Subject: Speaking robot for public meetings

We run stages and sound for election meetings and civic events, and build our own equipment. We need a life-size humanoid robot on wheels that rolls up to people, speaks, answers, bows, waves and shakes hands. We plan twelve a year. An attendant always stays with it.

It should stand as tall as a grown person, between 1.45 and 1.85 m. With its arms hanging it must pass a 700 mm doorway and be no longer than 750 mm. Two people lift it into a van, so 50 kg is the limit. It travels at 0.4 m/s or more and crosses door sills 10 mm high.

It should bow by at least 15 degrees, look 45 degrees to either side and raise an arm overhead. The fingertips must reach 450 mm from the shoulder. Each hand holds 0.5 kg, with the arm in any position.

Our supply is 24 V. Allow for an average of 120 W over three hours. The attendant must be able to change the battery at the venue with hand tools.

Children will touch it. No moving gap in the body or arms may trap a 12 mm finger. The attendant must be able to stop it from behind, standing up. When power goes, neither torso nor arms may drop, and one person must be able to push the robot away.

It has to take our computer board, 85 x 56 mm with M2.5 holes at 58 x 49, and our stock switches and sockets for notched 22 mm panel holes. It works in dry halls and on covered stages.

Our workshop does light metalwork and machining, with two fitters. We can't make moulds or press tools for this product.

## Design

## What the meeting hall asks of it

Doorway and van set the envelope. The bow sets stability, and the outstretched arm sets the drives of shoulders and elbows. I design to 40 kg, or 392 N. These estimated masses feed the load cases: 14 kg above the waist; in each arm 0.5 kg of upper arm, 0.45 kg of forearm and 0.5 kg of hand.

- **Arm forward, loaded:** (0.5 × 0.49 + 0.5 × 0.42 + 0.45 × 0.25 + 0.5 × 0.05) × 9.81 = 5.8 N m at the shoulder.
- **Full bow, both arms out:** 14 × 9.81 × 0.27 × sin 20° + 2 × 5.8 = 24 N m at the waist.
- **Sill:** a 150 mm wheel meets a 10 mm edge with a lever of √(75² − 65²) = 37 mm. The whole weight on both wheels asks 392 × 0.0374 = 14.7 N m.

## Choices that shape the robot

| Choice | Taken | Alternative, and why it loses |
|---|---|---|
| Standing | Two driven wheels between three castors | Balancing on two wheels: it falls when power goes |
| Drive axle | Sprung, trailing | Rigid: a front castor on a 10 mm sill lifts the wheels 10 × 313/455 = 6.9 mm, and they lose grip |
| Waist drive | Screw actuator on a lever | The shoulder's worm motor and belt: 12.5 N m, half of what the bow needs |
| Shoulder pitch | Worm motor and belt | A 7 N m servo: only 1.2 times the load, and it needs a brake |
| Body structure | Column inside light covers | Load-bearing covers: every panel removed for service would weaken it |
| Shells | Printed nylon | Moulded: needs tools that the workshop can't make |

## Keeping the wheels down and the nose up

The centre of mass lies an estimated 50 mm behind the drive wheels. On those alone, 392 × 0.05 = 20 N m would tip it forward, and the full bow takes 24. A front castor therefore swivels 160 mm ahead of the wheels, on a cranked 5 mm steel tongue.

One beam ties both wheels, so they rise and drop together. Two springs press it down with 120 N each, 52.5 mm behind its pivots. At the wheels that makes 240 × 52.5/94 = 134 N, and with the axle's own weight the tyres carry about 190 N. The beam's pivots lie 75 mm above the floor and 94 mm ahead of the wheels, so each newton of forward thrust adds 75/94 = 0.8 N of tyre load, and braking takes as much away. The wheels can drop 9 mm.

Each axle runs in a 6805 and a 6004 bearing, 36.5 mm apart. With the whole weight on one wheel, the outer bearing carries 392 × 70/36.5 = 752 N. The 12 mm shaft sees 392 × 28.5 / 170 = 66 MPa at its shoulder. As it turns, this bending alternates, and the sharp corner can treble it to 198 MPa, still under the 250 MPa or so that turned C45 bears in rotating bending.

## A column through a thin pedestal

A 40 x 80 slotted profile carries torso, arms and head. Brackets hold it at floor plate and deck, 102 mm apart. Its 80 mm side runs across the robot, so the waist cheeks bolt to its narrow faces with the hub between them. The price is that a bow bends it over its 40 mm depth.

The pedestal is 1.5 mm sheet, screwed to the deck's cleats at its foot and to three ribs at its back. The push handle is screwed through to the upper rib, so its pull reaches the column.

## Torque, axis by axis

| Axis | Needs, N m | Has, N m |
|---|---|---|
| Wheels, both | 14.7 at the sill | 14 rated, 28 peak |
| Waist | 24 | 750 N × 0.065 m = 49 |
| Shoulder pitch | 5.8 | 4.5 × 54/18, less losses = 12.5 |
| Shoulder roll | 6.86, arm level sideways | 7 rated, 16 stall |
| Elbow | 3.9 | 7 |
| Wrist roll | 0.25, load 50 mm off axis | 1.6 |
| Neck yaw | under 0.1 | 1.6 |
| Head pitch | 0.5 × 9.81 × 0.1 = 0.5 | 1 |
| Grip | 0.5 kg held by friction | 1.6 / (2 × 0.084 m) = 9.5 N |

The actuator's lever stays between 65 and 70 mm over the bow, and it uses 36 of its 40 mm stroke. The shoulder pulley slips at 18 N m, below the motor's 21 at stall, so a yanked arm doesn't break the drive. At the roll joint two steel pins carry the arm and the servo only turns it. To hold 0.5 kg, the jaws need a friction of 4.9 / (2 × 9.5) = 0.26, which rubber gives.

## When power goes

The waist's screw and the shoulders' worms lock themselves. Shoulder roll and elbow share one servo, whose brake holds 0.03 × 357 = 10.7 N m against 6.86 at the roll and 3.9 at the elbow. Without it the forearm would sink against its own motor once a relay shorts the servo supply. At the elbow the brake weighs 25 g more, which costs the shoulder roll 0.025 × 0.133 × 9.81 = 0.03 N m of its small reserve. It stands 11 mm out of the servo's side, 1 mm beyond the elbow cover's tube, so the cover has a bay on each side, open above to slide over it, and the cap is notched for the bay.

A rubber stop catches the forearm when the arm straightens; there is none at the bent end. That is missed: only the controller ends the bend at 90 degrees, and beyond it the sleeve's hard tube can press a finger against the cap. A shoulder on the forearm plate could meet the same rubber, but it would shear a finger at the cover's edge. A path for it behind a wall has to be worked out before release. The wheels' brakes close, and a T-handle in the tail releases both.

## Where fingers could go

The waist cover's rim runs in arcs about the waist axis, through a floor in the torso. The gap stays under 4.5 mm. The hanging arm's hard cap lies 22 mm from the chest; its inner corner, which swings closer, is 1.5 mm rubber. The sleeve's upper end is also rubber, 1 mm thick, and folds into the elbow.

Two more gaps close on a finger. When the head nods 20°, the chin sinks from 19 to 3 mm above the collar: the nod has to end sooner, or the chin needs a soft edge. The hands close fully, with 4.9 / (2 × 0.084) = 29 N at stall: the grip's torque has to be limited for handshakes, and the buyer has to say whether a gripping hand may close on a finger at all.

## Made twelve at a time

| Pieces | Material | Process, and what it asks |
|---|---|---|
| Base covers, pedestal, ribs, brackets, arm links | aluminium 5052-H32 | Laser and bend; straight folds, clinch nuts in thin sheet, pedestal front and sides welded |
| Floor plate, deck, frame sides | aluminium 6061-T6 | Laser; flat outlines, tapped in jigs |
| Posts, bars, beam | aluminium 6061-T6 | Sawn, drilled |
| Column, side rails | aluminium 6063-T6 | Sawn from stock sections |
| Axle blocks, waist cheeks and hub, swivel housings | aluminium 6061-T6 | Milled; bearing seats reached from one side |
| Axles, waist and shoulder shafts, pins | steel C45 | Turned |
| Shoulder housings, swivel spindles | aluminium 6061-T6 | Turned |
| Tongue, clevises | mild steel S235 | Bent, zinc-plated |
| Torso shells, helmet, caps, hands | PA12 | Nylon powder printing; bosses and flanges come with the wall |
| Forearm sleeves | ABS | Sawn from tube, upper end turned down |
| Fingers, pads, flaps | rubber | Laser-cut from sheet |

Motors, servos, bearings, belts, castors, wheels, battery and computer are bought. The wrists and the neck share one geared swivel, so one set of jigs makes all three.

## Leads across moving joints

The main loom climbs beside the column through grommets and crosses the waist behind the hub, with slack in the pedestal. Three leads pass each shoulder shaft's 12 mm bore. They go through with bare crimped contacts and take their plug housings after. Seven servo chains each have their own fuse.

## Building and opening it

Column and posts go on the floor plate, then tongue, swing axle and rear castors. Electrics, deck, battery and covers follow. The waist goes on the column before the pedestal closes round it. The torso frame is built up from its left side, then closed by the shells; head and arms come last.

For a battery change, four screws free the right panel, which lifts out between rail and tyre. Two thumb screws free the keeper, and the battery slides out past the wheel.

## Verdict on the brief

| Target | Verdict |
|---|---|
| 1.45 to 1.85 m tall | Met: 1.654 m |
| 700 mm doorway | Met: 604 mm over the shoulder caps |
| 750 mm long | Met: 669 mm, from swivelled front castor to T-handle |
| 50 kg | To be weighed with the outriggers: 40 kg by design; a piece-by-piece estimate gives 43 without them |
| 0.4 m/s | Met: 64 rpm gives 0.5 m/s |
| 10 mm sill | To be tested: needs more than rated torque for a moment, and a friction of 0.58 at the edge |
| Bow 15°, look 45° aside, arm overhead | Met: 20°, 60° each way, 180° |
| Speaks, answers, waves, shakes hands | Not shown yet: the 10 W loudspeaker, microphone and joints are there, but the software has to be written, and speech tried in a noisy hall |
| 450 mm reach | Met: 118 + 202 + 207 = 527 mm |
| 0.5 kg in each hand | To be tested: on estimated masses, shoulder roll has only 2% to spare; if the weighed arm exceeds them, that joint needs a stronger servo |
| 24 V, 120 W, three hours | Met: 25.6 × 20 / 120 = 4.3 h |
| Battery change | Met with hand tools |
| 12 mm finger | Missed between chin and collar, in the closing hands, and at the elbow, if it is driven or forced past 90 degrees; otherwise to be tested with a probe at every joint |
| Stop from behind | Met: button 880 mm up, a second on the deck |
| Nothing drops | Waist and shoulders met; forearms to be tested, above all from overhead: their brakes hold 10.7 N m against 3.9 |
| Pushed by one person | To be tested, brakes released |
| Computer, 22 mm units | Met: M2.5 standoffs at 58 × 49 mm for the 85 × 56 mm board; 22.4 mm holes with a 3.2 mm notch |
| Dry use | Met; the shells are open, so rain is excluded |
| Twelve a year, no moulds or press tools | No such tools needed: met. One robot a month isn't shown: the two fitters' hours have to be added up |

The main weakness is stability. I estimate that about 50 N at shoulder height tips it from its worst side when upright, and less in a bow, because I kept the base slim and added no ballast. The attendant has to keep crowds from leaning on it. It should stand in a full bow while a fifth of its weight, 392 / 5 = 78 N, pulls at the shoulder from any side, as is usual for floor-standing equipment, and it misses that. The lines between its feet would have to lie 78 × 1.26 / 392 = 0.25 m from the centre of mass all round, so four feet in a square would stand 0.25 × √2 = 0.35 m out; the bow itself moves that centre 14 × 0.27 × sin 20° / 40 = 0.03 m forward. The lines between the wheels give 50 × 1.28 / 392 = 0.16 m at the worst side, upright. Before release, outriggers that fold within its present width and length, only for doorways and the van, have to be worked out: their hinges and locks, their weight, and how they ride over a sill. The elbow bends only 90 degrees, since the gap between cap and sleeve closes beyond that. The model has neither the outriggers nor the second stop at each elbow.

design.py (build123d, millimetres) builds the pieces and their assembly, and ends with product, the parts list, where each made piece names the folder of its shop programs. Its other words: bodies: what moves as one, the first standing still; joins: how the copies of a body hold; joints: a tree, each at 0 in the pose drawn; stops: copies that meet at the end of a range; loops: pins that close a linkage; couples: gears, screws, belts and cables; rolls: how it runs on the floor; springs: their two ends; cables: drawn only; order: each copy with the way it comes from, and how far; show: about six seconds of the product at work; along: threaded on before the wire is fixed; yearly: how many are made in a year; spec: the ratings, loads, sizes and flows of such a product; drives: what moves each axis; tools: tool points with their payload. Part 1 of 5:

FILE: design.py
"""Doot, a wheeled campaigning humanoid. It faces -x; its right side is +y."""

import math
from collections import defaultdict
from contextlib import contextmanager
from functools import cache, partial

from build123d import *


X, Y, Z = Vector(1, 0, 0), Vector(0, 1, 0), Vector(0, 0, 1)
CUT, KEEP = Mode.SUBTRACT, Mode.INTERSECT
SIDES = {"left": -1, "right": 1}

LEAN = 2  # backward, at the waist
PITCH = {"left": 19, "right": 118}
ROLL = {"left": 0, "right": 0}
BEND = {"left": 8, "right": 22}
TWIST = {"left": -15, "right": -12}
NECK_TURN, HEAD_NOD = 35, -1

# ---------------------------------------------------------------- threads and bearings
THREAD_PITCH = {2.5: 0.45, 3: 0.5, 4: 0.7, 5: 0.8, 6: 1, 8: 1.25}
CLEAR = {2.5: 2.9, 3: 3.4, 4: 4.5, 5: 5.5, 6: 6.6, 8: 9}
CAP_HEAD = {3: 5.5, 4: 7, 5: 8.5, 6: 10}  # ISO 4762
BUTTON_HEAD = {2.5: (4.7, 1.4), 3: (5.7, 1.65), 4: (7.6, 2.2), 5: (9.5, 2.75), 6: (10.5, 3.3), 8: (14, 4.4)}  # ISO 7380
BEARINGS = {6004: (20, 27, 42, 12), 6805: (25, 28.8, 37, 7)}  # bore, inner ring, outside, width
INSERT_D, INSERT_L = 4, 5
CLINCH, CLINCH_SHANK = {4: (5.4, 7.9, 2), 6: (8.7, 11, 4)}, 0.9  # self-clinching nuts: hole, body, height
PANEL_HOLE, PANEL_NOTCH = 22.4, (3.2, 13)  # IEC 60947-5-1, 22 mm panel units; the notch's width and reach
STANDOFF_D, STANDOFF_L = 4.2, 10
LEAD_IN = 0.5
KEY_FIT, SEAT_FIT, RING_FIT = 0.02, 0.02, 0.01  # P9 keyways, N7 seats, k5 shafts
DOWEL, DOWEL_SEAT, DOWEL_SLIP, DOWEL_IN = (4, 12), 3.98, 4.05, 7  # ISO 8734 m6: size, reamed holes for press and slip, and how deep it is pressed
SHOULDER_SCREW = (8, 13, 5.5, 11)  # ISO 7379: shoulder, head, head's height, length of its M6 thread
FORK_PLAY = 0.1  # a side, between a fork and a servo's horns
SEAM_W, SEAM_DEPTH = 1.2, 0.8  # panel lines in the shells
BUSH_FIT = 0.4  # by which the rubber is larger than its hole
BUSHES = {"Large bush": (20, 8, 23), "Small bush": (16, 6, 19), "Shaft bush": (12, 7, 15)}  # slit, so that they go on after the plugs are through: hole, length, collar

# ---------------------------------------------------------------- base
DECK, DECK_T = 215, 4
FLOOR, FLOOR_T = 113, 6  # top of the floor plate
UNDER = FLOOR - FLOOR_T
SKIRT, SKIN = 72, 2
NOSE, FLANK, TAPER, TAIL, TAIL_HALF = -138, 158, 225, 410, 62  # plan, inside the skin
NOSE_R, NOSE_RETURN, TAIL_RETURN = 12, -113, 338
BAR = 20
RAIL, RAIL_WALL, RAIL_R = DECK - DECK_T - BAR, 2, 1.5  # side rails: underside, wall, corner
POST_Y = FLANK - BAR / 2
CORNER_POST_X, CORNER_SCREW, POST_X = NOSE + NOSE_R + BAR, 14, (44, 214)
PANEL_SCREW_Z = (122, 165)
TAIL_POST_X, TAIL_SCREW_Y = TAIL - BAR / 2, 12
POST_FEET = [(x, s * POST_Y) for x in (CORNER_POST_X, *POST_X) for s in (-1, 1)] + [(TAIL_POST_X, 0)]
NOTCH_TOP = 135
CASTERS, CASTER_T = {"front": (70, 50, 50), "rear": (UNDER, 75, 60)}, 2.5  # height, wheel and plate; the plate's thickness
CASTER_AT = {"front": [(-180, 0)], "rear": [(266, s * 72) for s in (-1, 1)]}
TONGUE_HALF, TONGUE_T, TONGUE_TIP = 40, 5, -220
TONGUE_Z = CASTERS["front"][0]  # its underside
TONGUE_RISER, TONGUE_ROOT, TONGUE_SCREWS = -125, -80, [(x, s * 26) for x in (-110, -89) for s in (-1, 1)]  # it is cranked up to the floor plate
STOP_AT, ISOLATOR_AT, SOCKET_AT, UPPER_STOP_Z = (322, 20), (368, 20), (-40, 185), 880
RELEASE_AT = (36, 90)  # y and z of the brakes' hand release in the tail
BATTERY_X, BATTERY_HALF, BATTERY_H = (57, 201), 120, 76  # it slides out to the right, between the posts and under the rail
BATTERY_HANDLE, BATTERY_PLUG = (70, 22, 168), (184, 164)  # on its right end: the handle's length, reach and height; the plug's x and z
STRAP_Y, STRAP_W, STRAP_FOOT, STRAP_PLAY = 100, 25, 20, 2
KEEPER_L, KEEPER_H, KEEPER_FOOT, KEEPER_T, KEEPER_PAD, KEEPER_SLOT = 100, 36, 31, 3, 2.5, (20, 5)  # the slots: from the upright leg, and their travel
BOXES = {  # bought units on screw feet: length, width, height
    "Wheel driver": (110, 70, 30), "Contactor": (44, 44, 56), "Fuse holder": (56, 24, 26), "Fuse block": (90, 46, 34), "Range sensor": (60, 16, 24),
    "Servo converter": (74, 74, 30), "Logic converter": (46, 32, 18), "Amplifier": (44, 30, 14)}
BOX_FOOT, BOX_FOOT_T = 12, 3
FLOOR_BOXES = {"Wheel driver": (-68, 0), "Contactor": (325, -34), "Fuse holder": (250, 62), "Fuse block": (250, -52), "Range sensor": (-126, 0)}
FLOOR_CABLE_HOLES = [(20, s * 100) for s in (-1, 1)]
LOOM_AT, RIB_LOOM_AT, LOOM_HOLE = (38, -52), (42, -58), BUSHES["Large bush"][0]

# ---------------------------------------------------------------- drive wheels
WHEEL_X, WHEEL_D, WHEEL_Y, WHEEL_W = -20, 150, 184, 45
WHEEL_CAP_D, WHEEL_RECESS, WHEEL_HUB = 136, 112, 26
PRY_NOTCH = (12, 3, 9, 1.2)  # in the cap's rim: width and depth, and how far and high it runs on under the cap
BLOCK_Y, BLOCK_L, BLOCK_W, BLOCK_LIP, BLOCK_BORE = 128, 50, 58, 33, 37.5  # axle block
AXLE_BEARINGS = {6805: 4, 6004: BLOCK_L - BEARINGS[6004][3]}  # where each begins; the outer one locates the axle
BLOCK_SCREWS = [(x, y) for x in (-17, 17) for y in (8, 22)]
MOTOR_SQUARE, MOTOR_PILOT, MOTOR_D, MOTOR_L = 47.14, (38.1, 1.6), 52, 124  # NEMA 23 flange
PILOT_SEAT = (MOTOR_PILOT[0] + 0.1, 2)
AXLE_D, AXLE_SLEEVE, AXLE_SOCKET, AXLE_END = 12, 24.6, 12, 84
AXLE_KEY = (4, 58, 78, 2.5)  # DIN 6885 A 4 x 4 x 20: width, ends, depth
MOTOR_KEY, HUB_KEYWAY = (4, 6, 22, 2.5), 7.8  # DIN 6885 A 4 x 4 x 16 in the motor's shaft, and the roof of its keyway in the axle's socket
AXLE_SET, AXLE_SOCKET_END, AXLE_RELIEF = 15, 25, (16.4, 3)  # the groove in which the keyway runs out: across and wide
BRAKE_LEVER = (112, 40, 3)  # of the motor's hand release: behind the flange, out to the cable, thickness

# ---------------------------------------------------------------- column and pedestal
COLUMN_X, COLUMN_Y, COLUMN_TOP = 20, 40, 884  # 40 x 80 profile, slot 8
CAP_T, CAP_HALF, CAP_DOWEL_X = 16, COLUMN_Y - 0.5, 13  # the block on the column that locates both waist cheeks
SLOT_Y, SLOT_MOUTH, SLOT_LIP, SLOT_W, SLOT_DEPTH = 20, 8.2, 4.3, 20, 12.2
GUSSET, GUSSET_T, GUSSET_HOLE = 40, 5, 22
PED_T = 1.5
PED_TOP, PED_KNEE, PED_KNEE_BACK = (-100, 143, 838), (-113, 81, 538), (62, 95, 563)
PED_SOLE = DECK + 0.5
PED_TOE, PED_FOOT = (-105, 53, PED_SOLE), (-5, 114, PED_SOLE)
PED_TOP_BACK, PED_HIP, PED_SHIN, PED_HEEL = (135, 946), (122, 733), (-66, 384), (192, PED_SOLE)  # x and z on the side faces
PED_NOTCH_X, PED_NOTCH_Y = -62, 63
FOOT_SCREW_X, FOOT_SCREW_PITCH, FOOT_SCREW_UP = 98, 65, 16
CLEAT_T, CLEAT_L, CLEAT_LEG = 3, 154, 28
RIBS = {"Lower rib": 290, "Middle rib": 500, "Upper rib": 690}
RIB_T, RIB_FRONT, RIB_TAB, RIB_SCREW = 2, -18, 28, 17
HANDLE_PITCH, HANDLE_H, HANDLE_FOOT = 120, 38, 6  # on the pedestal's back, screwed through to the upper rib
RETURN_W, RETURN_SCREW, RETURN_ENDS, RETURN_INSET = 20, 12, [(16, 16), (16, 24), (24, 40)], 25  # flanges on the sides' rear edges, and how far they stop short of each corner

# ---------------------------------------------------------------- waist
WAIST, WAIST_RANGE = 960, (-10, 20)  # back and forward
WAIST_TOP, WAIST_STEP, WAIST_FRONT, WAIST_BACK, WAIST_HALF = 972, 909, -105, 95, 60
GUARDS, GUARD_RISE = {WAIST_FRONT: -WAIST_RANGE[0], WAIST_BACK: WAIST_RANGE[1]}, 25  # the cover's rim inside the torso: its slopes, and its height over the axis
TORSO_GAP, COVER_SEAM = (2, 3), 0.6  # from the cover's ends and sides to the torso's floor, and between the cover's halves
PLINTH_FRONT, PLINTH_KNEE, PLINTH_HALF, PLINTH_H, COVER_WALL = -66, 34, 66, 40, 2.5
PLINTH_GAP = 4  # over the pedestal, whose welded top may stand 3 high
CHEEK_R, CHEEK_T, CHEEK_FOOT, CHEEK_SCREWS = 30, 14, -160, (-146, -118, -90)
COVER_SCREWS = [(x, -50) for x in (-14, 14)]
HUB_HALF, HUB_TOP, HUB_SCREW_Y = 38, 50, 25
WAIST_SHAFT_L, HUB_SET_Y = 106, 20
CLEVIS_GAP, CLEVIS_T, CLEVIS_REACH, CLEVIS_HALF, CLEVIS_SCREW, CLEVIS_HOLE = 23.6, 3, 40, 25, 17, 8.1
CLEVIS_TIP = CLEVIS_REACH + 11
ACTUATOR_FOOT = (COLUMN_X + CLEVIS_REACH, SLOT_Y, 785)
ACTUATOR_EYE = (CHEEK_R + CLEVIS_REACH, SLOT_Y, WAIST)
ACTUATOR_SHUT, ACTUATOR_STROKE, ACTUATOR_ROD = 161, 40, 108  # eye to eye at its inner limit switch; both switches act before the frame meets the cover

# ---------------------------------------------------------------- swing axle: it trails from two pivots, and springs press both drive wheels down between the rigid castors
AXLE_Z = WHEEL_D / 2
BEAM_T, BEAM_H, BEAM_HALF = 25, 50, 156
BEAM_FRONT = WHEEL_X - BLOCK_W / 2 - BEAM_T
SWING_X, SWING_RANGE = BEAM_FRONT - CLEVIS_REACH, (-1.4, 5.6)  # the wheels rise 2.3 and drop 9
HANGER_Y, HANGER_L, HANGER_W, HANGER_H, HANGER_BUSH = 106, 30, 23, 45, (10, 8, 20)  # the bush: outside, bore, length
HANGER_SCREWS = [(x, 0) for x in (-8, 8)]
SPRING_WIRE, SPRING_D, SPRING_COILS, SPRING_FREE, SPRING_L = 2.2, 18, 5, 38, 28  # 12 N/mm and 120 N each: with the axle's weight, 190 N on the two wheels
SPRING_X, SPRING_Y, SPRING_SEAT, SPRING_POCKET = BEAM_FRONT + BEAM_T / 2, 80, UNDER - SPRING_L, 19
SPRINGS = [(SPRING_X, s * SPRING_Y) for s in (-1, 1)]
SPRING_GUIDE_L, SPRING_SLOT = 40, (9, 5, 1.6)  # the guide's slot in the floor plate: width, travel, offset

# ---------------------------------------------------------------- torso shells, corners of the right half
SHELL = 2.6
CHEST_SIDE, PEAK_TOP, VALLEY, VALLEY_HALF, TORSO_BOTTOM, BACK = 162, 1407, 1355, 64, 981, 102
PEAK, STERNUM, PEC = (0, CHEST_SIDE, 1415), (-176, 49, 1204), (-107, CHEST_SIDE, 1287)
RIB_CORNER, ARMPIT, NAVEL = (-91, 129, 1157), (-45, CHEST_SIDE, 1222), (-128, 52, 1035)
FLANK_FOOT = (0, 98, TORSO_BOTTOM)
BLADE, BLADE_SIDE, LOIN, SPINE, SPINE_FOOT = (BACK, 100, 1298), (56, CHEST_SIDE, 1270), (30, 129, 1157), (BACK, 80, 1157), (BACK, 66, TORSO_BOTTOM)
BELT = [(-139, 61), (-88, 85), (-60, 85)]
SHOULDER_WINDOW = [(-68, 1268), (-24, 1346), (24, 1346), (42, 1280), (28, 1238), (-42, 1238)]
SHIELD = [(-72, -12, 3), (-26, 69, 4), (26, 69, 4), (46, 0, 4), (30, -45, 4), (-44, -45, 4)]  # about the shoulder's axis
GRILLE_Z, GRILLE_W, GRILLE_H, GRILLE_T, GRILLE_R = 1121, 78, 148, 5, 16
SPEAKER_FRAME, SPEAKER_SCREWS = 84, [(u, v) for u in (-38, 38) for v in (-30, 30)]
SPEAKER_DEPTH, BAFFLE, GASKET_T, GASKET_GAP = 9, (70, 62), 1.5, 1  # the frame behind the outer face; the collar on which it seals, outside and bore; the foam between them
BIB, BIB_ARCS, PANEL_HALF = (58, 46, 62), ((44, 36), (32, 25)), 45  # neckline: half widths and length down the chest, and its two arcs; the abdomen's panel
BELT_SLOT, COLLAR_SEAM = (28, 3, 1028), 1388
SEAM_BOSSES = [(154, 1362), (117, 1135), (100, 1035)]  # y and z
BACK_BOSSES = [(56, 1310), (52, 1066)]
BOSS_D, BOSS_BORE, SEAM_CLEAR = 13, 8.4, 4.2
COLLAR_TOP = [(-64, 34, 1418), (-5, 52, 1418), (40, 38, 1402)]
COLLAR_FOOT = [(-72, 40, VALLEY), (-5, 62, VALLEY), (50, 46, VALLEY)]
COLLAR_LIP, COLLAR_SCREW = 55, (27, 29)
MICROPHONE, JACK_HOLE = (18, 44, 52, 1391), 10  # depth, width, height, middle; the holes that its 3.5 mm plug passes

# ---------------------------------------------------------------- torso frame
FRAME_Y, FRAME_T, BAR_DOWEL, BAR_DOWEL_HOLE = 69, 5, 5.5, 4.3
NECK_BAR_Z, HUB_BAR_Z = 1336, WAIST + HUB_TOP + BAR / 2
TRAY_X, TRAY_T, TRAY_HALF, TRAY_SCREW_Y = 47, 4, 66, 48
TRAY_BAR = (TRAY_X - BAR / 2, 1050)
HUB_BARS = [(x, HUB_BAR_Z) for x in (-20, 20)]
NECK_BARS = [(s * TRAY_BAR[0], NECK_BAR_Z) for s in (-1, 1)]
TRAY_BOXES = {"Servo converter": 1112, "Logic converter": 1185, "Amplifier": 1268}
BOARDS = {  # middle, length, width, hole pitches, screw; the computer has the 58 x 49 holes of a Raspberry Pi
    "Computer": (1273, 85, 56, 58, 49, 2.5), "Joint board": (1198, 116, 84, 106, 74, 3), "Servo bus board": (1106, 84, 84, 74, 74, 3)}
BOARD_T = 1.6
USB_Y, USB_Z, USB_TIERS = 54, (1255, 1273), (4, 12)  # the computer's four USB-A sockets: their mouths, the two stacks, and the heights over its board
CHAINS, CHAIN_PITCH = ["left hand", "left elbow", "left roll", "neck", "right roll", "right elbow", "right hand"], 9.8  # of servos, each with its own fuse and plug
PLUGS = {  # from the board's middle: to the right and up
    "Joint board": {"left motor": (-41, -33), "servo converter": (-26, -33), "supply": (-8, -33), "servo line": (6, -34), "waist motor": (18, -33), "right motor": (41, -33),
                    "waist angle": (29.5, -34), "left angle": (-52, -22), "right angle": (52, -22), "logic": (-41, 35), "logic supply": (-29, 35), "wheel line": (-31, 24), "usb": (40, 24)},
    "Servo bus board": {**{chain: ((k - 3) * CHAIN_PITCH, 27) for k, chain in enumerate(CHAINS)}, "servo line": (-37, -3), "supply": (24, -31), "relay": (-37, -16)}}
TOP_HOLE, ARM_HOLE, POWER_HOLE, LOGIC_HOLE = (26, 1313), (54, 1145), (54, 1090), (-41, 1249)
TRAY_CABLE_HOLES = [(s * y, z) for s in (-1, 1) for y, z in (TOP_HOLE, ARM_HOLE, POWER_HOLE)] + [LOGIC_HOLE]

# ---------------------------------------------------------------- shoulder
SHOULDER = 1280
HOUSING_Y, HOUSING_L, HOUSING_D, HOUSING_FLANGE, HOUSING_PCD = FRAME_Y + FRAME_T, 82, 56, 80, 68
HOUSING_END, HOUSING_SPIGOT, HOUSING_FLANGE_T, HOUSING_LIP_D, LIP_D = HOUSING_Y + HOUSING_L, (54, 4), 10, 33, 36
SHOULDER_BEARINGS = {6004: 90, 6805: 143}  # where each begins; the inner one locates the shaft, between two circlips
CIRCLIPS = {"Shaft circlip": (19, 24.2, 1.2), "Housing circlip": (44.5, 36.5, 1.75)}  # DIN 471 20 and DIN 472 42: groove, free edge, thickness
ANGLE_SENSOR, SENSOR_LEAD = (46, 28, 9), 6  # hollow-shaft potentiometer: case, rotor, length; the slot for its lead
SENSOR_Y = HOUSING_Y + HOUSING_FLANGE_T - ANGLE_SENSOR[2]
PITCH_RANGE, PITCH_STOP = (-40, 180), (6, 18, 21.5, 3)  # the stop pin: across, long, its radius, and the degrees that it has to spare
SHIELD_PCD = 46
SHAFT_FACE, SHAFT_END, SHAFT_BORE, SHAFT_FLANGE, SHAFT_FLANGE_T, SHAFT_PCD, SHAFT_SPIGOT = 170, 42, 12, 54, 8, 36, 20
SHAFT_KEY, WORM_KEY, WORM_SHAFT = (6, 46, 82, 2.5), (3, 11, 27, 1.8), (10, 30)  # DIN 6885-3 6 x 4 x 36; DIN 6885 A 3 x 3 x 16 in the motor's shaft
BELT_PITCH, BELT_W, BELT_Y, PULLEY_TEETH, BELT_CENTRES = 5, 15, 50, (54, 18), 82.5  # 355-5MGT-15
PULLEY_W, LIMITER_D, LIMITER_L = 20, 44, 30
WORM_SCREWS = [(x, z) for x in (-14, 14) for z in (9, -31)]
SLIDE_T, SLIDE_TRAVEL, SLIDE_SCREWS = 3, 6, [(x, z) for x in (-29, 29) for z in (6, -28)]  # the motor's plate, which tensions the belt
BRACKET_T, LINK_T, SERVO_BLOCK_T, EAR_R = 4, 4, 12, 15
ROLL_BUSH, ROLL_PIN, ROLL_PIN_PCD = (12, 10), (28, 3, 13), 21  # outside and bore; the pin's flange, its thickness, and its pilot
ROLL_PLAY = 0.6  # between each pin's shoulder and its link
REST_PAD, REST_GAP, REST_Z = 3, 1, 12  # the rubber that stops the arm just beyond each end of its roll
ROLL_AT = (209, 53)  # out from the middle and up from the pitch axis
ROLL_HEEL, HEEL_PAD_Y = (-16, 19), -15  # from the roll axis: the link's heel, which meets the upper pad, and that pad
SERVO_BRAKE = (20, 11, 38)  # on the motor of each roll and elbow servo: across, high, and from the output
ARM_Y, UPPER_ARM = 242, 118  # the arm's middle, and the elbow below the pitch axis
LINK_HALF = 17
CAP_IN_TOP, CAP_IN_FOOT, CAP_OUT_TOP, CAP_OUT_FOOT = (70, 184, 88), (52, 189, -96), (38, 302, 48), (34, 292, -50)
CAP_SCREW_Z = (10, -35)
CAP_WALL, CAP_R, CAP_TIP_R = 2.4, 5, 7
CAP_CLIP = 25  # about the roll axis: the hard cap ends here, and so stays 22 from the chest
FLAP_T, FLAP_EDGES, FLAP_LEDGE = 1.5, (231, 41), 2  # the rubber that makes the cap's inner corner: its outer and lower edge, and the wall under it

# ---------------------------------------------------------------- servos: nose, tail, half width, half height, horn face, horn, horn screws' circle, screw
BIG = (15, 50, 15, 22.5, 27, 26, 20, 3)
SMALL = (10, 35, 12.5, 15, 18.5, 20, 14, 2.5)
CRADLE, POCKET = SMALL[4] - 0.4, SMALL[3] + 0.15  # half widths of a printed cradle for the small servo, outside and inside
BIG_SCREWS = [(x, y) for x in (25, 44) for y in (-10, 10)]
BIG_END_SCREWS = [(y, z) for y in (-8, 8) for z in (-11, 11)]
SMALL_SCREWS = [(x, y) for x in (17, 31) for y in (-9, 9)]

# ---------------------------------------------------------------- elbow, forearm and wrist
ELBOW_D, ELBOW_WALL, CROOK = 68, 2, (-20.5, 40)
ELBOW_SCREWS = [(19.5, y) for y in (-10, 10)]
SLEEVE_D, SLEEVE_WALL, SLEEVE_TOP, SLEEVE_L = 76, 2, 70, 142
GAITER_T, GAITER_TOP, GAITER_LAP = 1, 22, 12  # the sleeve's upper end is rubber, let in flush over the hard tube
GAITER_L = SLEEVE_TOP - GAITER_TOP + GAITER_LAP
FOREARM, FOREARM_HALF, FOREARM_T = 202, 19, 3  # elbow to the outer face of the wrist housing
BUFFER_D, BUFFER_H, BUFFER_SEAT = 9, 8, 5  # its screw's head bears on the seat
ELBOW_LUG, ELBOW_BUFFER = (5, 27), (-10, 25)  # the straight arm's stop: the lug's half width and height, and x and z of its buffer
STOP_GUARD, STOP_GUARD_GAP = (-5, 12, 13), 0.8  # the cover's wall over the lug: its front, rear and lower edge, and its play
STOP_RELIEF = 9  # above the lug, behind that wall: room into which it pushes a finger
BRAKE_BAY = (21, 71, 25.4)  # in the cover, for the elbow servo's brake: width and bore inside, and its foot
SWIVEL_D, SWIVEL_T, SWIVEL_LIP, SWIVEL_LIP_D, SWIVEL_SCREW_X = 71.4, 16, 2, 34, 12  # wrist and neck share the swivel
BED_SCREWS = [(x, y) for x in (-21, 21) for y in (-18, 18)]
SPINDLE_FLANGE, SPINDLE_BORE, SPINDLE_FACE, SPINDLE_BACK, GEAR_PCD, GEAR_BORE = 54, 11, -9, -3, 19, 13
SPIGOT_D, SPIGOT_L, SOCKET_D = 36, 12, 45  # hand and neck slip over the spindle's end, and take four radial screws
SWIVEL_STOP = (22.5, 4.4, 4, 95)  # the stop pin's slot: radius, width, depth, degrees each way
MODULE, GEAR_TEETH, PINION_TEETH, GEAR_TOP = 1, 29, 16, 26
PINION_FOOT, PINION_HUB = 8, 11.5
SPLINE_TEETH, SPLINE_D, SPLINE_ROOT, SPLINE_L = 25, 5.9, 5.3, 5  # the servo's standard 25T output spline
SPLINE_PLAY, SPLINE_DRILL = 0.1, 5.5  # of the pinion's broached socket
GEAR_CENTRES, BACKLASH = MODULE * (GEAR_TEETH + PINION_TEETH) / 2, 0.12
BED_TOP, BED_T, BED_ROOF = 42, 3, 5

# ---------------------------------------------------------------- hand, below the wrist housing; +y is the back of the hand
BAND_D, CUFF_D, CUFF_TOP, CUFF_END, FINGER_TIP = 68, 73, -72, -127, -207
KNUCKLE, THUMB_Y, GRIP_MODULE, GRIP_TEETH = -100, -10, 2, 13
FINGER_Y = THUMB_Y + GRIP_MODULE * GRIP_TEETH
FINGER_W, FINGER_RIB, FINGER_FACES, FINGER_ROOT, FINGER_WEB = 8, 4.2, (1, 15), -131, 4
FINGER_X = [(k - 1.5) * (FINGER_W + FINGER_RIB + 0.4) for k in range(4)]
KNUCKLE_T, CUFF_SCREW_Z, HORN_SINK = 6, -79, 3
FINGER_PIN, FINGER_PIN_L = 4, 50  # ISO 8742
THUMB_BACK = [(-20, -104), (-33, -138), (-41, -173), (-35, -197), (-23, FINGER_TIP)]
THUMB_INSIDE = [(-14, FINGER_TIP), (-14, -160), (-8, -130), (-2, -108)]
PAD_FACE = [(-160, 5), (-172, 3), (-190, 3), (-201, 8), (-206, 8)]  # the cupped rubber inside the thumb: z and thickness
PAD_X = [(k - 2) * FINGER_W for k in range(4)]
GRIP_RANGE, GRIP_BACKLASH, KNUCKLE_PLAY = (-3, 18), 0.2, 0.2  # the jaws meet at -2; the rest takes up the play and squeezes the rubber

# ---------------------------------------------------------------- neck and head
NECK_BASE = NECK_BAR_Z + SWIVEL_T / 2  # outer face of the neck's swivel
NECK_D, NECK_TOP, HEAD = 56, 1450, 1474
HELMET_X, HELMET_WALL = 16, 3.2
HELMET = [(-42, 68, 57), (10, 77, 68), (70, 83, 76), (125, 87, 81), (165, 88, 82)]  # height over the pitch axis, half depth, half width
CROWN, CROWN_R = 180, 12
JAW = [(-60, -39), (110, 4)]
VISOR = [(-90, 5), (-22, 5), (-2, 38), (6, 95), (0, 117), (-90, 120)]
VISOR_T, VISOR_LEDGE = 1.8, 5
EAR_PANEL, EAR_DEPTH, CHIN_SEAM = [(24, 46), (52, 36), (58, 118), (24, 108)], 1.2, 14  # sunk behind the visor; the line above the jaw
HEAD_PLATE, HEAD_PLATE_X, HEAD_PLATE_T, CAMERA_Z = 30, (-28, 24), 2, 68
SHELF_NOSE, SHELF_HALF, SHELF_T, SHELF_RIB = -16, 16, 12, (5, 90)  # the helmet's shelf on the head bracket
HELMET_SCREWS = [(0, y) for y in (-9, 9)]
HELMET_BOSSES = [(58, 14), (71, 148)]
CAMERA_SCREWS, CAMERA_HOLE = [(y, CAMERA_Z + z) for y in (-10, 10) for z in (-12, 12)], 9


# ================================================================ features

def mirrored(p):
    return (p[0], -p[1], *p[2:])


def either_side_y(point):
    return [point, mirrored(point)]


def either_side(points):
    return [(s * y, z) for y, z in points for s in (-1, 1)]


def at_depth(x, points):
    return [(x, y, z) for y, z in points]


def at_height(points, z):
    return [(x, y, z) for x, y in points]


def spot(frame, *p):
    """A point of a frame, in the product's coordinates."""
    return (frame * Pos(*p)).position


def aim(frame, way):
    return spot(frame, way) - frame.position


def ring_of(d, count=4, start=45):
    """Points on a pitch circle."""
    return [(d / 2 * math.cos(a), d / 2 * math.sin(a)) for a in (math.radians(start + 360 * k / count) for k in range(count))]


def square_of(a, b):
    return [(u * a / 2, v * b / 2) for u in (-1, 1) for v in (-1, 1)]


def block(xs, ys, zs, mode=Mode.ADD):
    with Locations((min(xs), min(ys), min(zs))):
        Box(*(abs(b - a) for a, b in (xs, ys, zs)), align=Align.MIN, mode=mode)


def rods(points, way, d, length, mode=Mode.ADD):
    """Cylinders that start at the points and run along way."""
    with Locations(*[Plane(Vector(p), z_dir=way) for p in points]):
        Cylinder(d / 2, length, align=(Align.CENTER, Align.CENTER, Align.MIN), mode=mode)


def holes(points, way, d, depth):
    rods(points, way, d, depth, CUT)


def tapped(points, way, d, depth):
    """Blind tapped holes: the thread, three pitches of core hole, and the drill's point."""
    core, deep = d - THREAD_PITCH[d], depth + 3 * THREAD_PITCH[d]
    holes(points, way, d, depth)
    holes(points, way, core, deep)
    with Locations(*[Plane(Vector(p) + way * deep, z_dir=way) for p in points]):
        Cone(core / 2, 0, 0.3 * core, align=(Align.CENTER, Align.CENTER, Align.MIN), mode=CUT)


def dowel_seats(points, way):
    """Blind reamed holes, with the drill's point."""
    depth = DOWEL_IN + 1
    holes(points, way, DOWEL_SEAT, depth)
    with Locations(*[Plane(Vector(p) + way * depth, z_dir=way) for p in points]):
        Cone(DOWEL_SEAT / 2, 0, 0.3 * DOWEL_SEAT, align=(Align.CENTER, Align.CENTER, Align.MIN), mode=CUT)


def slots(plane, points, width, travel, depth):
    """Slots that run along the plane's y, cut so deep along its normal."""
    with BuildSketch(plane) as s:
        with Locations(*points):
            SlotCenterToCenter(travel, width, rotation=90)
    return extrude(s.sketch, depth, mode=Mode.PRIVATE)


def arc_slot(radius, width, middle, half_angle, z):
    """The face of a stop pin's slot about the z axis."""
    with BuildSketch(Plane.XY.offset(z), mode=Mode.PRIVATE) as slot:
        SlotArc(CenterArc((0, 0), radius, middle - half_angle, 2 * half_angle, mode=Mode.PRIVATE), width)
    return slot.sketch


def outline(corners):
    """A face through corners in space; a fourth number rounds that corner."""
    face = Face(Wire.make_polygon([Vector(c[:3]) for c in corners]))
    for c in corners:
        if len(c) > 3:
            face = face.fillet_2d(c[3], [min(face.vertices(), key=lambda v: (Vector(v) - Vector(c[:3])).length)])
    return face


def prism(axis, corners, span, mode=Mode.ADD):
    """An outline in the two other coordinates (a third number rounds a corner), extruded along x, y or z."""
    k = "xyz".index(axis)
    face = outline([(*c[:k], span[0], *c[k:]) for c in corners])
    extrude(face, span[1] - span[0], dir=(X, Y, Z)[k], mode=mode)


def rounded_box(w, h, r, u=0, v=0):
    return [(u + a * w / 2, v + b * h / 2, r) for a, b in ((-1, -1), (1, -1), (1, 1), (-1, 1))]


def both_halves(corners):
    """An outline that is symmetric about its first axis, from one half of it."""
    return [*corners, *map(mirrored, reversed(corners))]


def both_halves_x(corners):
    """The same, symmetric about the second axis."""
    return [*corners, *[(-c[0], *c[1:]) for c in reversed(corners)]]


def turned(profile, mode=Mode.ADD):
    """A profile of (diameter, z), revolved about z."""
    revolve(outline([(d / 2, 0, z) for d, z in profile]), Axis.Z, mode=mode)


def tube(outside, bore, length):
    with BuildPart() as p:
        turned([(bore, 0), (outside, 0), (outside, length), (bore, length)])
    return p.part


def keyway(key, radius, tight=KEY_FIT):
    """A keyway with round ends, on the +x side of a shaft along z."""
    w, start, end, depth = key
    with BuildSketch(Plane((radius - depth, 0, (start + end) / 2), x_dir=Z, z_dir=X)) as slot:
        SlotOverall(end - start, w - tight)
    return slot.sketch


def panel_hole(face, t):
    """The hole of a 22 mm unit in a panel's face, with its notch on +x."""
    width, reach = PANEL_NOTCH
    with BuildSketch(face) as hole:
        Circle(PANEL_HOLE / 2)
        Rectangle(reach, width, align=(Align.MIN, Align.CENTER))
    return Solid.extrude(hole.sketch.faces()[0], -face.z_dir * t)


def gear_outline(module, teeth, shift=0.0, backlash=BACKLASH):
    """Involute teeth of 20 degrees, the first on +x."""
    pitch, angle = module * teeth / 2, math.radians(20)
    base, tip, root = pitch * math.cos(angle), pitch + module * (1 + shift), pitch - module * (1.25 - shift)
    involute = lambda a: math.tan(a) - a
    half = lambda r: (module * (math.pi / 2 + 2 * shift * math.tan(angle)) - backlash) / (2 * pitch) + involute(angle) - involute(math.acos(min(base / r, 1)))
    low = max(base, root + 0.1)
    radii = [root, *(low + (tip - low) * k / 3 for k in range(4))]  # each flank in three chords
    flanks = [(r, -half(r)) for r in radii] + [(r, half(r)) for r in reversed(radii)]
    return [(r * math.cos(a + 2 * math.pi * k / teeth), r * math.sin(a + 2 * math.pi * k / teeth)) for k in range(teeth) for r, a in flanks]


def faceted(facets, inset=0.0):
    """The convex body within facets (three corners each, with their mirror images in y), each moved in by inset.
    A fourth item, False, leaves that facet open in an inset body."""
    facets = facets + [(*map(mirrored, f[:3]), *f[3:]) for f in facets]
    corners = [Vector(c) for f in facets for c in f[:3]]
    middle = sum(corners, Vector()) / len(corners)
    body, done = Solid.make_box(1000, 1000, 1000, Plane(middle - Vector(500, 500, 500))), []
    for a, b, c, *walled in facets:
        a = Vector(a)
        out = (Vector(b) - a).cross(Vector(c) - a).normalized()
        out *= math.copysign(1, out.dot(a - middle))
        if all((out - other).length > 1e-6 for other in done):
            done.append(out)
            body = body.split(Plane(a - out * inset * (-1 if walled else 1), z_dir=out), Keep.BOTTOM)
    return body


def across(a, b):
    """The facet through a, b and the mirror image of a."""
    return (a, mirrored(a), b)


def along(a, b):
    """The facet through a and b that runs fore and aft."""
    return (a, (a[0] + 10, *a[1:]), b)


def on_facet(facet, x, z):
    """The point of a facet at x and z."""
    a, b, c = map(Vector, facet)
    n = (b - a).cross(c - a)
    return (x, a.Y - (n.X * (x - a.X) + n.Z * (z - a.Z)) / n.Y, z)


def folded(facets, t, toward, radius=None):
    """Sheet of thickness t, folded from (corners, parent) facets. The corners lie on one face of the sheet, and the metal
    lies on the side 'toward' of the first facet. A facet's first two corners are its bend line on the parent."""
    radius = radius or t
    faces = [outline(corners) for corners, _ in facets]
    normals = [faces[0].normal_at() * math.copysign(1, faces[0].normal_at().dot(toward))]
    bends = []
    for k, (corners, parent) in enumerate(facets[1:], 1):
        a, b = Vector(corners[0][:3]), Vector(corners[1][:3])
        line, middle = (b - a).normalized(), (a + b) / 2
        inward = [f.normal_at().cross(line) for f in (faces[parent], faces[k])]
        back, on = [u if f.is_inside(middle + u * 0.5) else -u for u, f in zip(inward, (faces[parent], faces[k]))]
        normals.append(line.cross(on) * -math.copysign(1, line.cross(back).dot(normals[parent])))
        angle, outside = (-back).get_angle(on), on.dot(normals[parent]) > 0
        r = radius + t * outside
        setback, spans = r * math.tan(math.radians(angle / 2)), []
        for i, u in ((parent, back), (k, on)):
            strip = Solid.make_box((b - a).length + 24, setback + 1, 2, Plane(a - line * 12 - u - line.cross(u), x_dir=line, z_dir=line.cross(u)))
            faces[i] = faces[i].cut(strip).faces()[0]
            ends = [(Vector(v) - a).dot(line) for v in faces[i].vertices() if abs((Vector(v) - a).dot(u) - setback) < 1e-4]
            spans.append((min(ends), max(ends)))
        p, q = (a + back * setback + line * s for s in (max(s[0] for s in spans), min(s[1] for s in spans)))
        n = normals[parent]
        axis = Axis(p + n * (r if outside else -r), (-back).cross(on))
        bends.append(Solid.revolve(Face(Wire.make_polygon([p, q, q + n * t, p + n * t])), angle, axis))
    flats = [Solid.extrude(f, n * t) for f, n in zip(faces, normals)]
    return flats[0].fuse(*flats[1:], *bends, tol=1e-4).clean()


def strip_of(profile, half, first=0):
    """Facets of a strip along y, folded through a profile of (x, z); half: its half width, or one for each point."""
    half = half if isinstance(half, list) else [half] * len(profile)
    rows = [[(x, -h, z), (x, h, z)] for (x, z), h in zip(profile, half)]
    return [([*a, *b[::-1]], k - 1 + first) for k, (a, b) in enumerate(zip(rows, rows[1:]))]


def wall_of(plan, bottom, top):
    """Facets of an upright wall, folded through a plan of (x, y)."""
    return [([(*a, bottom), (*a, top), (*b, top), (*b, bottom)], k - 1) for k, (a, b) in enumerate(zip(plan, plan[1:]))]


# ================================================================ outer forms

def flank_y(x):
    """The inside of the base's skin at x."""
    return FLANK - max(x - TAPER, 0) * (FLANK - TAIL_HALF) / (TAIL - TAPER)


def base_plan(out, r=4):
    return both_halves([(NOSE - out, FLANK + out, NOSE_R + out), (TAPER + out / 4, FLANK + out, r), (TAIL + out, TAIL_HALF + 0.6 * out, r)])


THIGH, CALF = (PED_TOP, PED_KNEE, PED_KNEE_BACK), (PED_KNEE, PED_KNEE_BACK, PED_FOOT)
PED_BACK_EDGE = [on_facet(THIGH, *PED_TOP_BACK), on_facet(THIGH, *PED_HIP), PED_KNEE_BACK, on_facet(CALF, *PED_HEEL)]
PED_FRONT_EDGE = [PED_TOP, PED_KNEE, on_facet(CALF, *PED_SHIN), PED_TOE]


def pedestal_top(x):
    """The inside of the pedestal's sloping top at x."""
    return PED_TOP[2] + (x - PED_TOP[0]) * (PED_TOP_BACK[1] - PED_TOP[2]) / (PED_TOP_BACK[0] - PED_TOP[0])


def pedestal_back(z):
    """The inside of the back panel at height z, and the way down along it."""
    a, b = next((Vector(a[0], 0, a[2]), Vector(b[0], 0, b[2])) for a, b in zip(PED_BACK_EDGE, PED_BACK_EDGE[1:]) if b[2] <= z)
    return a + (b - a) * ((z - a.Z) / (b.Z - a.Z)), (b - a).normalized()


@cache
def torso_form(inset):
    """Chest, abdomen and belt as one solid, with each face moved in by inset."""
    bottom = (*across(FLANK_FOOT, SPINE_FOOT), False)
    rear, crest = across(BLADE, SPINE_FOOT), across((0, 50, PEAK_TOP), (9, 0, PEAK_TOP))
    chest = [across(STERNUM, PEAK), (STERNUM, PEC, RIB_CORNER), (PEC, RIB_CORNER, ARMPIT), along(RIB_CORNER, ARMPIT), along(ARMPIT, PEAK),
             across(BLADE, PEAK), crest, rear, (BLADE_SIDE, LOIN, SPINE), bottom]
    belly = [across(STERNUM, NAVEL), (STERNUM, RIB_CORNER, NAVEL), along(RIB_CORNER, FLANK_FOOT), (LOIN, SPINE, SPINE_FOOT), rear, crest, bottom]
    belt = [((*a, TORSO_BOTTOM), (*b, TORSO_BOTTOM), (*a, NAVEL[2])) for a, b in zip([mirrored(BELT[0]), *BELT], [*BELT, mirrored(BELT[-1])])]
    belt += [across((*BELT[0], NAVEL[2]), (*BELT[1], NAVEL[2])), bottom]
    slope = (PEAK[2] - VALLEY) / (CHEST_SIDE - VALLEY_HALF)
    rim = (2 * CHEST_SIDE, VALLEY + slope * (2 * CHEST_SIDE - VALLEY_HALF) - inset * math.hypot(1, slope))
    floor = (VALLEY_HALF + inset * (math.hypot(1, slope) - 1) / slope, VALLEY - inset)
    with BuildPart() as form:
        add(faceted(chest, inset) & above_ribs())
        add(faceted(belly, inset) - above_ribs())
        add(faceted(belt, inset))
        prism("x", [floor, rim, (-rim[0], rim[1]), (-floor[0], floor[1])], (-300, 300), CUT)
    return form.part


@cache
def above_ribs():
    """All that lies above the crease between chest and abdomen."""
    with BuildPart(mode=Mode.PRIVATE) as room:
        slope = (STERNUM[2] - RIB_CORNER[2]) / (STERNUM[0] - RIB_CORNER[0])
        prism("y", [(-300, RIB_CORNER[2] + slope * (-300 - RIB_CORNER[0])), RIB_CORNER[::2], (300, RIB_CORNER[2]), (300, 1500), (-300, 1500)], (-300, 300))
    return room.part


def collar_form(inset):
    (a, b, c), (d, e, f) = COLLAR_TOP, COLLAR_FOOT
    return faceted([across(d, a), (d, e, a), (e, f, b), across(f, c), across(a, b), across(b, c), (*across(d, f), False)], inset)


@cache
def cap_form(inset):
    """The right shoulder cap, about the pitch axis. It is open toward the chest."""
    ends = [(CAP_IN_TOP, CAP_IN_FOOT, CAP_OUT_TOP), along(CAP_IN_TOP, CAP_OUT_TOP), along(CAP_OUT_TOP, CAP_OUT_FOOT), along(CAP_OUT_FOOT, CAP_IN_FOOT), (*along(CAP_IN_TOP, CAP_IN_FOOT), False)]
    swap = lambda p: (p[1], p[0], p[2])
    with BuildPart(mode=Mode.PRIVATE) as form:
        add(faceted([(*map(swap, f[:3]), *f[3:]) for f in ends], inset).rotate(Axis.Z, 90))
        fillet(form.edges() - form.faces().sort_by(Axis.Y)[0].edges(), CAP_R - inset)
    return form.part


@cache
def helmet_form(inset):
    """The helmet about the pitch axis: a tapering oval with a flat crown."""
    with BuildPart(mode=Mode.PRIVATE) as form:
        for z, depth, width in [*HELMET[:-1], (CROWN - inset, *HELMET[-1][1:])]:
            with BuildSketch(Plane((HELMET_X, 0, z))):
                Ellipse(depth - inset, width - inset, rotation=180)
        loft()
        fillet(form.faces().sort_by(Axis.Z)[-1].edges(), CROWN_R - inset)
    return form.part


# ================================================================ base

def box_screws(name):
    return [(s * (BOXES[name][0] + BOX_FOOT) / 2, 0) for s in (-1, 1)]


def floor_box_screws():
    return [(x, y + u) for name, (x, y) in FLOOR_BOXES.items() for u, _ in box_screws(name)]


def caster_screws(which):
    pitch = CASTERS[which][2] - 10
    return [(x + u, y + v) for x, y in CASTER_AT[which] for u, v in square_of(pitch, pitch)]


def block_screws():
    """In y and z."""
    return either_side([(BLOCK_Y + y, AXLE_Z + z) for z, y in BLOCK_SCREWS])


def hanger_screws():
    return [(SWING_X + x, s * HANGER_Y) for x, _ in HANGER_SCREWS for s in (-1, 1)]


STRAP_SCREWS = [(x, s * STRAP_Y) for x in (BATTERY_X[0] - 15, BATTERY_X[1] + 15) for s in (-1, 1)]
KEEPER_SCREWS = [(s * (KEEPER_L / 2 - 15), KEEPER_SLOT[0]) for s in (-1, 1)]
KEEPERS = {side: Pos(sum(BATTERY_X) / 2, s * (BATTERY_HALF + KEEPER_PAD), FLOOR) * Rot(0, 0, 90 - 90 * s) for side, s in SIDES.items()}
DECK_SCREWS = POST_FEET[:-1] + [(CORNER_POST_X + CORNER_SCREW, s * POST_Y) for s in (-1, 1)]
GUSSET_FEET = [(0, s * (COLUMN_Y + GUSSET_HOLE)) for s in (-1, 1)]
COLUMN_FEET = [(0, s * SLOT_Y) for s in (-1, 1)]
PANEL_UNITS = {"Stop button": Plane((*STOP_AT, DECK), X, Z), "Main switch": Plane((*ISOLATOR_AT, DECK), X, Z),
               "Charging socket": Plane((TAIL + SKIN, *SOCKET_AT), -Z, X), "Brake release": Plane((TAIL + SKIN, *RELEASE_AT), Z, X)}


@cache
def make_floor_plate():
    keepers = [tuple(spot(frame, x, y, 0))[:2] for frame in KEEPERS.values() for x, y in KEEPER_SCREWS]
    width, travel, offset = SPRING_SLOT
    with BuildPart() as p:
        prism("z", base_plan(-1), (UNDER, FLOOR))
        for points, d in ((POST_FEET + hanger_screws(), CLEAR[5]), (COLUMN_FEET, CLEAR[8]), (FLOOR_CABLE_HOLES, LOOM_HOLE), (GUSSET_FEET, 6),
                          (TONGUE_SCREWS, 5), (floor_box_screws() + caster_screws("rear") + STRAP_SCREWS + keepers, 4)):
            holes(at_height(points, FLOOR), -Z, d, FLOOR_T)
        add(slots(Plane((SPRING_X + offset, 0, UNDER), x_dir=Y, z_dir=Z), [(y, 0) for _, y in SPRINGS], width, travel, FLOOR_T), mode=CUT)
    return p.part


def cleat_frame(s):
    """At the middle foot screw of the pedestal: x along its foot, y outward."""
    x, y, z = on_facet(CALF, FOOT_SCREW_X, DECK)
    run = Vector(PED_BACK_EDGE[3]) - Vector(PED_FOOT)
    return Plane((x, s * y, z), x_dir=(s * run.X, run.Y, 0), z_dir=Z).location


def calf_lean():
    """Up the pedestal's lower side, and square out of it, in the cleat's frame."""
    a, b, c = map(Vector, CALF)
    n = (b - a).cross(c - a).normalized()
    rise = n.Z * math.copysign(1, n.Y)
    return Vector(0, -rise, math.sqrt(1 - rise ** 2)), Vector(0, math.sqrt(1 - rise ** 2), rise)


CLEAT_FEET = [(x, -19) for x in (-50, 50)]


def foot_screws():
    up, out = calf_lean()
    return [X * k * FOOT_SCREW_PITCH + up * FOOT_SCREW_UP + out * PED_T for k in (-1, 0, 1)]


@cache
def make_deck():
    with BuildPart() as p:
        prism("z", base_plan(SKIN, 6), (DECK - DECK_T, DECK))
        prism("z", rounded_box(2 * COLUMN_X + 1.5, 2 * COLUMN_Y + 1.5, 1), (DECK - DECK_T, DECK), CUT)
        cleats = [tuple(spot(cleat_frame(s), x, y, 0))[:2] for s in (-1, 1) for x, y in CLEAT_FEET]
        for points, d in ((DECK_SCREWS + POST_FEET[-1:], CLEAR[5]), ([LOOM_AT], LOOM_HOLE), (GUSSET_FEET, CLINCH[6][0]), (cleats, 4)):
            holes(at_height(points, DECK), -Z, d, DECK_T)
        for name in ("Stop button", "Main switch"):
            add(panel_hole(PANEL_UNITS[name], DECK_T), mode=CUT)
    return p.part


NOSE_SCREWS = [(CORNER_POST_X - CORNER_SCREW, z) for z in PANEL_SCREW_Z]
SIDE_SCREWS = [(CORNER_POST_X + CORNER_SCREW, z) for z in PANEL_SCREW_Z] + [(x, PANEL_SCREW_Z[1]) for x in POST_X]
TAIL_SCREWS = [(TAIL + SKIN, s * TAIL_SCREW_Y, z) for s in (-1, 1) for z in PANEL_SCREW_Z]


def post(length, height, screws, tops=(0,)):
    with BuildPart() as p:
        block((-length / 2, length / 2), (-BAR / 2, BAR / 2), (0, height))
        tapped([(0, 0, 0)], Z, 5, 12)
        tapped([(x, 0, height) for x in tops], -Z, 5, 12)
        holes([(x, -BAR / 2, z - FLOOR) for x, z in screws], Y, 4, BAR)
    return p.part


@cache
def make_corner_post():
    return post(2 * BAR, RAIL - FLOOR, [(x - CORNER_POST_X, z) for x, z in NOSE_SCREWS + SIDE_SCREWS[:2]], (0, CORNER_SCREW))


@cache
def make_side_post():
    return post(BAR, RAIL - FLOOR, [(0, PANEL_SCREW_Z[1])])


@cache
def make_tail_post():
    return post(2 * BAR, DECK - DECK_T - FLOOR, [c[1:] for c in TAIL_SCREWS])


@cache
def make_side_rail():
    """Box tube whose outer face is the black rim over the side panel."""
    with BuildPart() as p:
        prism("x", rounded_box(BAR, BAR, RAIL_R, SKIN, 0), (NOSE_RETURN + 0.5, TAPER - 3))
        prism("x", rounded_box(BAR - 2 * RAIL_WALL, BAR - 2 * RAIL_WALL, 0.3, SKIN, 0), (NOSE_RETURN, TAPER), CUT)
        holes([(x, 0, BAR / 2) for x, y in DECK_SCREWS if y > 0], -Z, CLEAR[5], BAR)
    return p.part


def panel_screws(points, s):
    return [(x, s * (FLANK + SKIN), z) for x, z in points]


@cache
def make_front_cover():
    with BuildPart() as p:
        add(folded(wall_of([(NOSE_RETURN, FLANK), (NOSE, FLANK), (NOSE, -FLANK), (NOSE_RETURN, -FLANK)], SKIRT, DECK - DECK_T - 0.3), SKIN, Y, NOSE_R))
        prism("x", rounded_box(2 * TONGUE_HALF + 6, 2 * (NOTCH_TOP - SKIRT), 4, 0, SKIRT), (NOSE - 5, NOSE + 5), CUT)
        for s in (-1, 1):
            holes(panel_screws(NOSE_SCREWS, s), -s * Y, CLEAR[4], SKIN)
    return p.part

@cache
def make_rear_cover():
    with BuildPart() as p:
        add(folded(wall_of(both_halves([(TAIL_RETURN, flank_y(TAIL_RETURN)), (TAIL, TAIL_HALF)]), SKIRT, DECK - DECK_T - 0.3), SKIN, Y))
        holes(TAIL_SCREWS, -X, CLEAR[4], SKIN)
        for name in ("Charging socket", "Brake release"):
            add(panel_hole(PANEL_UNITS[name], SKIN), mode=CUT)
    return p.part


@cache
def make_right_side_panel():
    start, end, top = NOSE_RETURN + 0.5, TAIL_RETURN - 0.5, DECK - DECK_T - 0.3
    with BuildPart() as p:
        add(folded(wall_of([(start, FLANK), (TAPER, FLANK), (end, flank_y(end))], SKIRT, top), SKIN, Y))
        block((start, TAPER - 2.5), (FLANK - 1, FLANK + 3), (RAIL - 0.3, DECK), CUT)
        prism("y", rounded_box(BLOCK_W + 10, 2 * (UNDER + 1.5 - SKIRT), 1, WHEEL_X, SKIRT), (FLANK - 1, FLANK + 3), CUT)  # the axle block swings in it
        holes(panel_screws(SIDE_SCREWS, 1), -Y, CLEAR[4], SKIN)
    return p.part


@cache
def make_left_side_panel():
    with BuildPart() as p:
        add(mirror(make_right_side_panel(), Plane.XZ, mode=Mode.PRIVATE))
    return p.part


@cache
def make_caster_tongue():
    """It holds the front castor rigidly, and keeps the robot from nodding when it stops or bows."""
    h, top = TONGUE_HALF, UNDER - TONGUE_T
    blade = [(TONGUE_RISER, -h, TONGUE_Z), (TONGUE_RISER, h, TONGUE_Z), (TONGUE_TIP, h, TONGUE_Z, h - 2), (TONGUE_TIP, -h, TONGUE_Z, h - 2)]
    with BuildPart() as p:
        add(folded([(blade, -1), *strip_of([(TONGUE_RISER, TONGUE_Z), (TONGUE_RISER, top), (TONGUE_ROOT, top)], h, 1)], TONGUE_T, Z))
        holes(at_height(caster_screws("front"), TONGUE_Z), Z, 4, TONGUE_T)
        holes(at_height(TONGUE_SCREWS, top), Z, CLEAR[5], TONGUE_T)
    return p.part


@cache
def make_axle_beam():
    """It ties both axle blocks, so that the wheels rise and drop together and the robot doesn't lean."""
    clevises = either_side([(HANGER_Y, AXLE_Z + s * CLEVIS_SCREW) for s in (-1, 1)])
    with BuildPart() as p:
        block((BEAM_FRONT, BEAM_FRONT + BEAM_T), (-BEAM_HALF, BEAM_HALF), (AXLE_Z - BEAM_H / 2, AXLE_Z + BEAM_H / 2))
        holes(at_depth(BEAM_FRONT, block_screws()), X, CLEAR[5], BEAM_T)
        tapped(at_depth(BEAM_FRONT, clevises), X, 6, 14)
        holes(at_height(SPRINGS, SPRING_SEAT), Z, SPRING_POCKET, SPRING_L)
        tapped(at_height(SPRINGS, SPRING_SEAT), -Z, 6, 14)
    return p.part


@cache
def make_axle_hanger():
    """About the swing axle's pivot."""
    top = UNDER - AXLE_Z
    with BuildPart() as p:
        block((-HANGER_L / 2, HANGER_L / 2), (-HANGER_W / 2, HANGER_W / 2), (top - HANGER_H, top))
        holes([(0, -HANGER_W / 2, 0)], Y, HANGER_BUSH[0], HANGER_W)
        tapped(at_height(HANGER_SCREWS, top), -Z, 5, 12)
    return p.part


@cache
def make_axle_spring():
    return tube(SPRING_D, SPRING_D - 2 * SPRING_WIRE, SPRING_L)


@cache
def make_battery_strap():
    """It stays on the floor plate, and guides the battery in and out."""
    a, b, top = BATTERY_X[0] - STRAP_PLAY, BATTERY_X[1] + STRAP_PLAY, FLOOR + BATTERY_H + STRAP_PLAY
    profile = [(a - STRAP_FOOT, FLOOR), (a, FLOOR), (a, top), (b, top), (b, FLOOR), (b + STRAP_FOOT, FLOOR)]
    with BuildPart() as p:
        add(folded(strip_of(profile, STRAP_W / 2), SKIN, Z))
        holes([(x, 0, FLOOR) for x, _ in STRAP_SCREWS[::2]], Z, CLEAR[4], SKIN)
    return p.part


@cache
def make_battery_keeper():
    """An angle at each end of the battery, pushed up in its slots until the pad is squeezed."""
    h = KEEPER_L / 2
    foot = [(-h, 0, 0), (h, 0, 0), (h, KEEPER_FOOT, 0, 4), (-h, KEEPER_FOOT, 0, 4)]
    leg = [(-h, 0, 0), (h, 0, 0), (h, 0, KEEPER_H, 4), (-h, 0, KEEPER_H, 4)]
    with BuildPart() as p:
        add(folded([(foot, -1), (leg, 0)], KEEPER_T, Z, 4))
        add(slots(Plane.XY, KEEPER_SCREWS, CLEAR[4], KEEPER_SLOT[1], KEEPER_T), mode=CUT)
    return p.part


# ---------------------------------------------------------------- drive wheels, along z from the motor's flange; +y is forward

def block_seats():
    """For each bearing: its seat's diameter, and where it begins and ends."""
    return [(BEARINGS[size][2] - SEAT_FIT, z, z + BEARINGS[size][3]) for size, z in AXLE_BEARINGS.items()]


@cache
def make_axle_block():
    (inner, a, b), (outer, c, d) = block_seats()
    with BuildPart() as p:
        prism("z", rounded_box(BLOCK_W, BLOCK_W, 3), (0, BLOCK_L))
        turned([(0, 0), (BLOCK_LIP, 0), (BLOCK_LIP, a), (inner, a), (inner, b + 1), (BLOCK_BORE, b + 1), (BLOCK_BORE, c), (outer, c), (outer, d - LEAD_IN), (outer + 2 * LEAD_IN, d), (0, d)], CUT)
        holes([(0, 0, 0)], Z, *PILOT_SEAT)
        tapped(at_height(square_of(MOTOR_SQUARE, MOTOR_SQUARE), 0), Z, 4, 10)
        tapped(at_height(square_of(MOTOR_SQUARE, MOTOR_SQUARE), BLOCK_L), -Z, 4, 10)
        tapped([(x, BLOCK_W / 2, z) for x, z in BLOCK_SCREWS], -Y, 5, 12)
        holes([(0, -BLOCK_W / 2, AXLE_SET)], Y, 5.5, BLOCK_W / 2)  # way to the set screw
    return p.part


@cache
def make_bearing_retainer():
    with BuildPart() as p:
        prism("z", rounded_box(BLOCK_W, BLOCK_W, 3), (0, SKIN))
        holes([(0, 0, 0)], Z, LIP_D, SKIN)
        holes(at_height(square_of(MOTOR_SQUARE, MOTOR_SQUARE), 0), Z, CLEAR[4], SKIN)
    return p.part


def axle_profile():
    (inner, outer), ((_, a, b), (_, seat, _)), c = (BEARINGS[size][0] + RING_FIT for size in AXLE_BEARINGS), block_seats(), LEAD_IN
    return [(inner - 2 * c, a), (inner, a + c), (inner, b + c), (AXLE_SLEEVE, b + 2), (AXLE_SLEEVE, seat),
            (outer, seat), (outer, BLOCK_L - 1 - c), (outer - 2 * c, BLOCK_L - 1), (AXLE_D - 0.03, BLOCK_L - 1), (AXLE_D - 0.03, AXLE_END - c), (AXLE_D - 0.03 - 2 * c, AXLE_END)]


@cache
def make_axle():
    """The motor's key lies under the roof of a keyway in its socket, and a set screw bears on the key."""
    start, (relief, width), half = AXLE_BEARINGS[6805], AXLE_RELIEF, (MOTOR_KEY[0] + KEY_FIT) / 2
    with BuildPart() as p:
        turned([(0, start), *axle_profile(), (0, AXLE_END)])
        turned([(0, start), (AXLE_SOCKET, start), (AXLE_SOCKET, AXLE_SOCKET_END), (0, AXLE_SOCKET_END + 0.3 * AXLE_SOCKET)], CUT)
        holes([(0, 0, AXLE_SOCKET_END)], -Z, relief, width)
        block((0, HUB_KEYWAY), (-half, half), (start, AXLE_SOCKET_END - width), CUT)
        holes([(AXLE_SLEEVE / 2, 0, AXLE_SET)], -X, 4, AXLE_SLEEVE / 2)
        tapped([(0, 0, AXLE_END)], -Z, 5, 12)
        extrude(keyway(AXLE_KEY, AXLE_D / 2), 3, mode=CUT)
    return p.part


WHEEL_IN = WHEEL_Y - BLOCK_Y
WHEEL_OUT = WHEEL_IN + WHEEL_W
WHEEL_SEAT = AXLE_END + 1
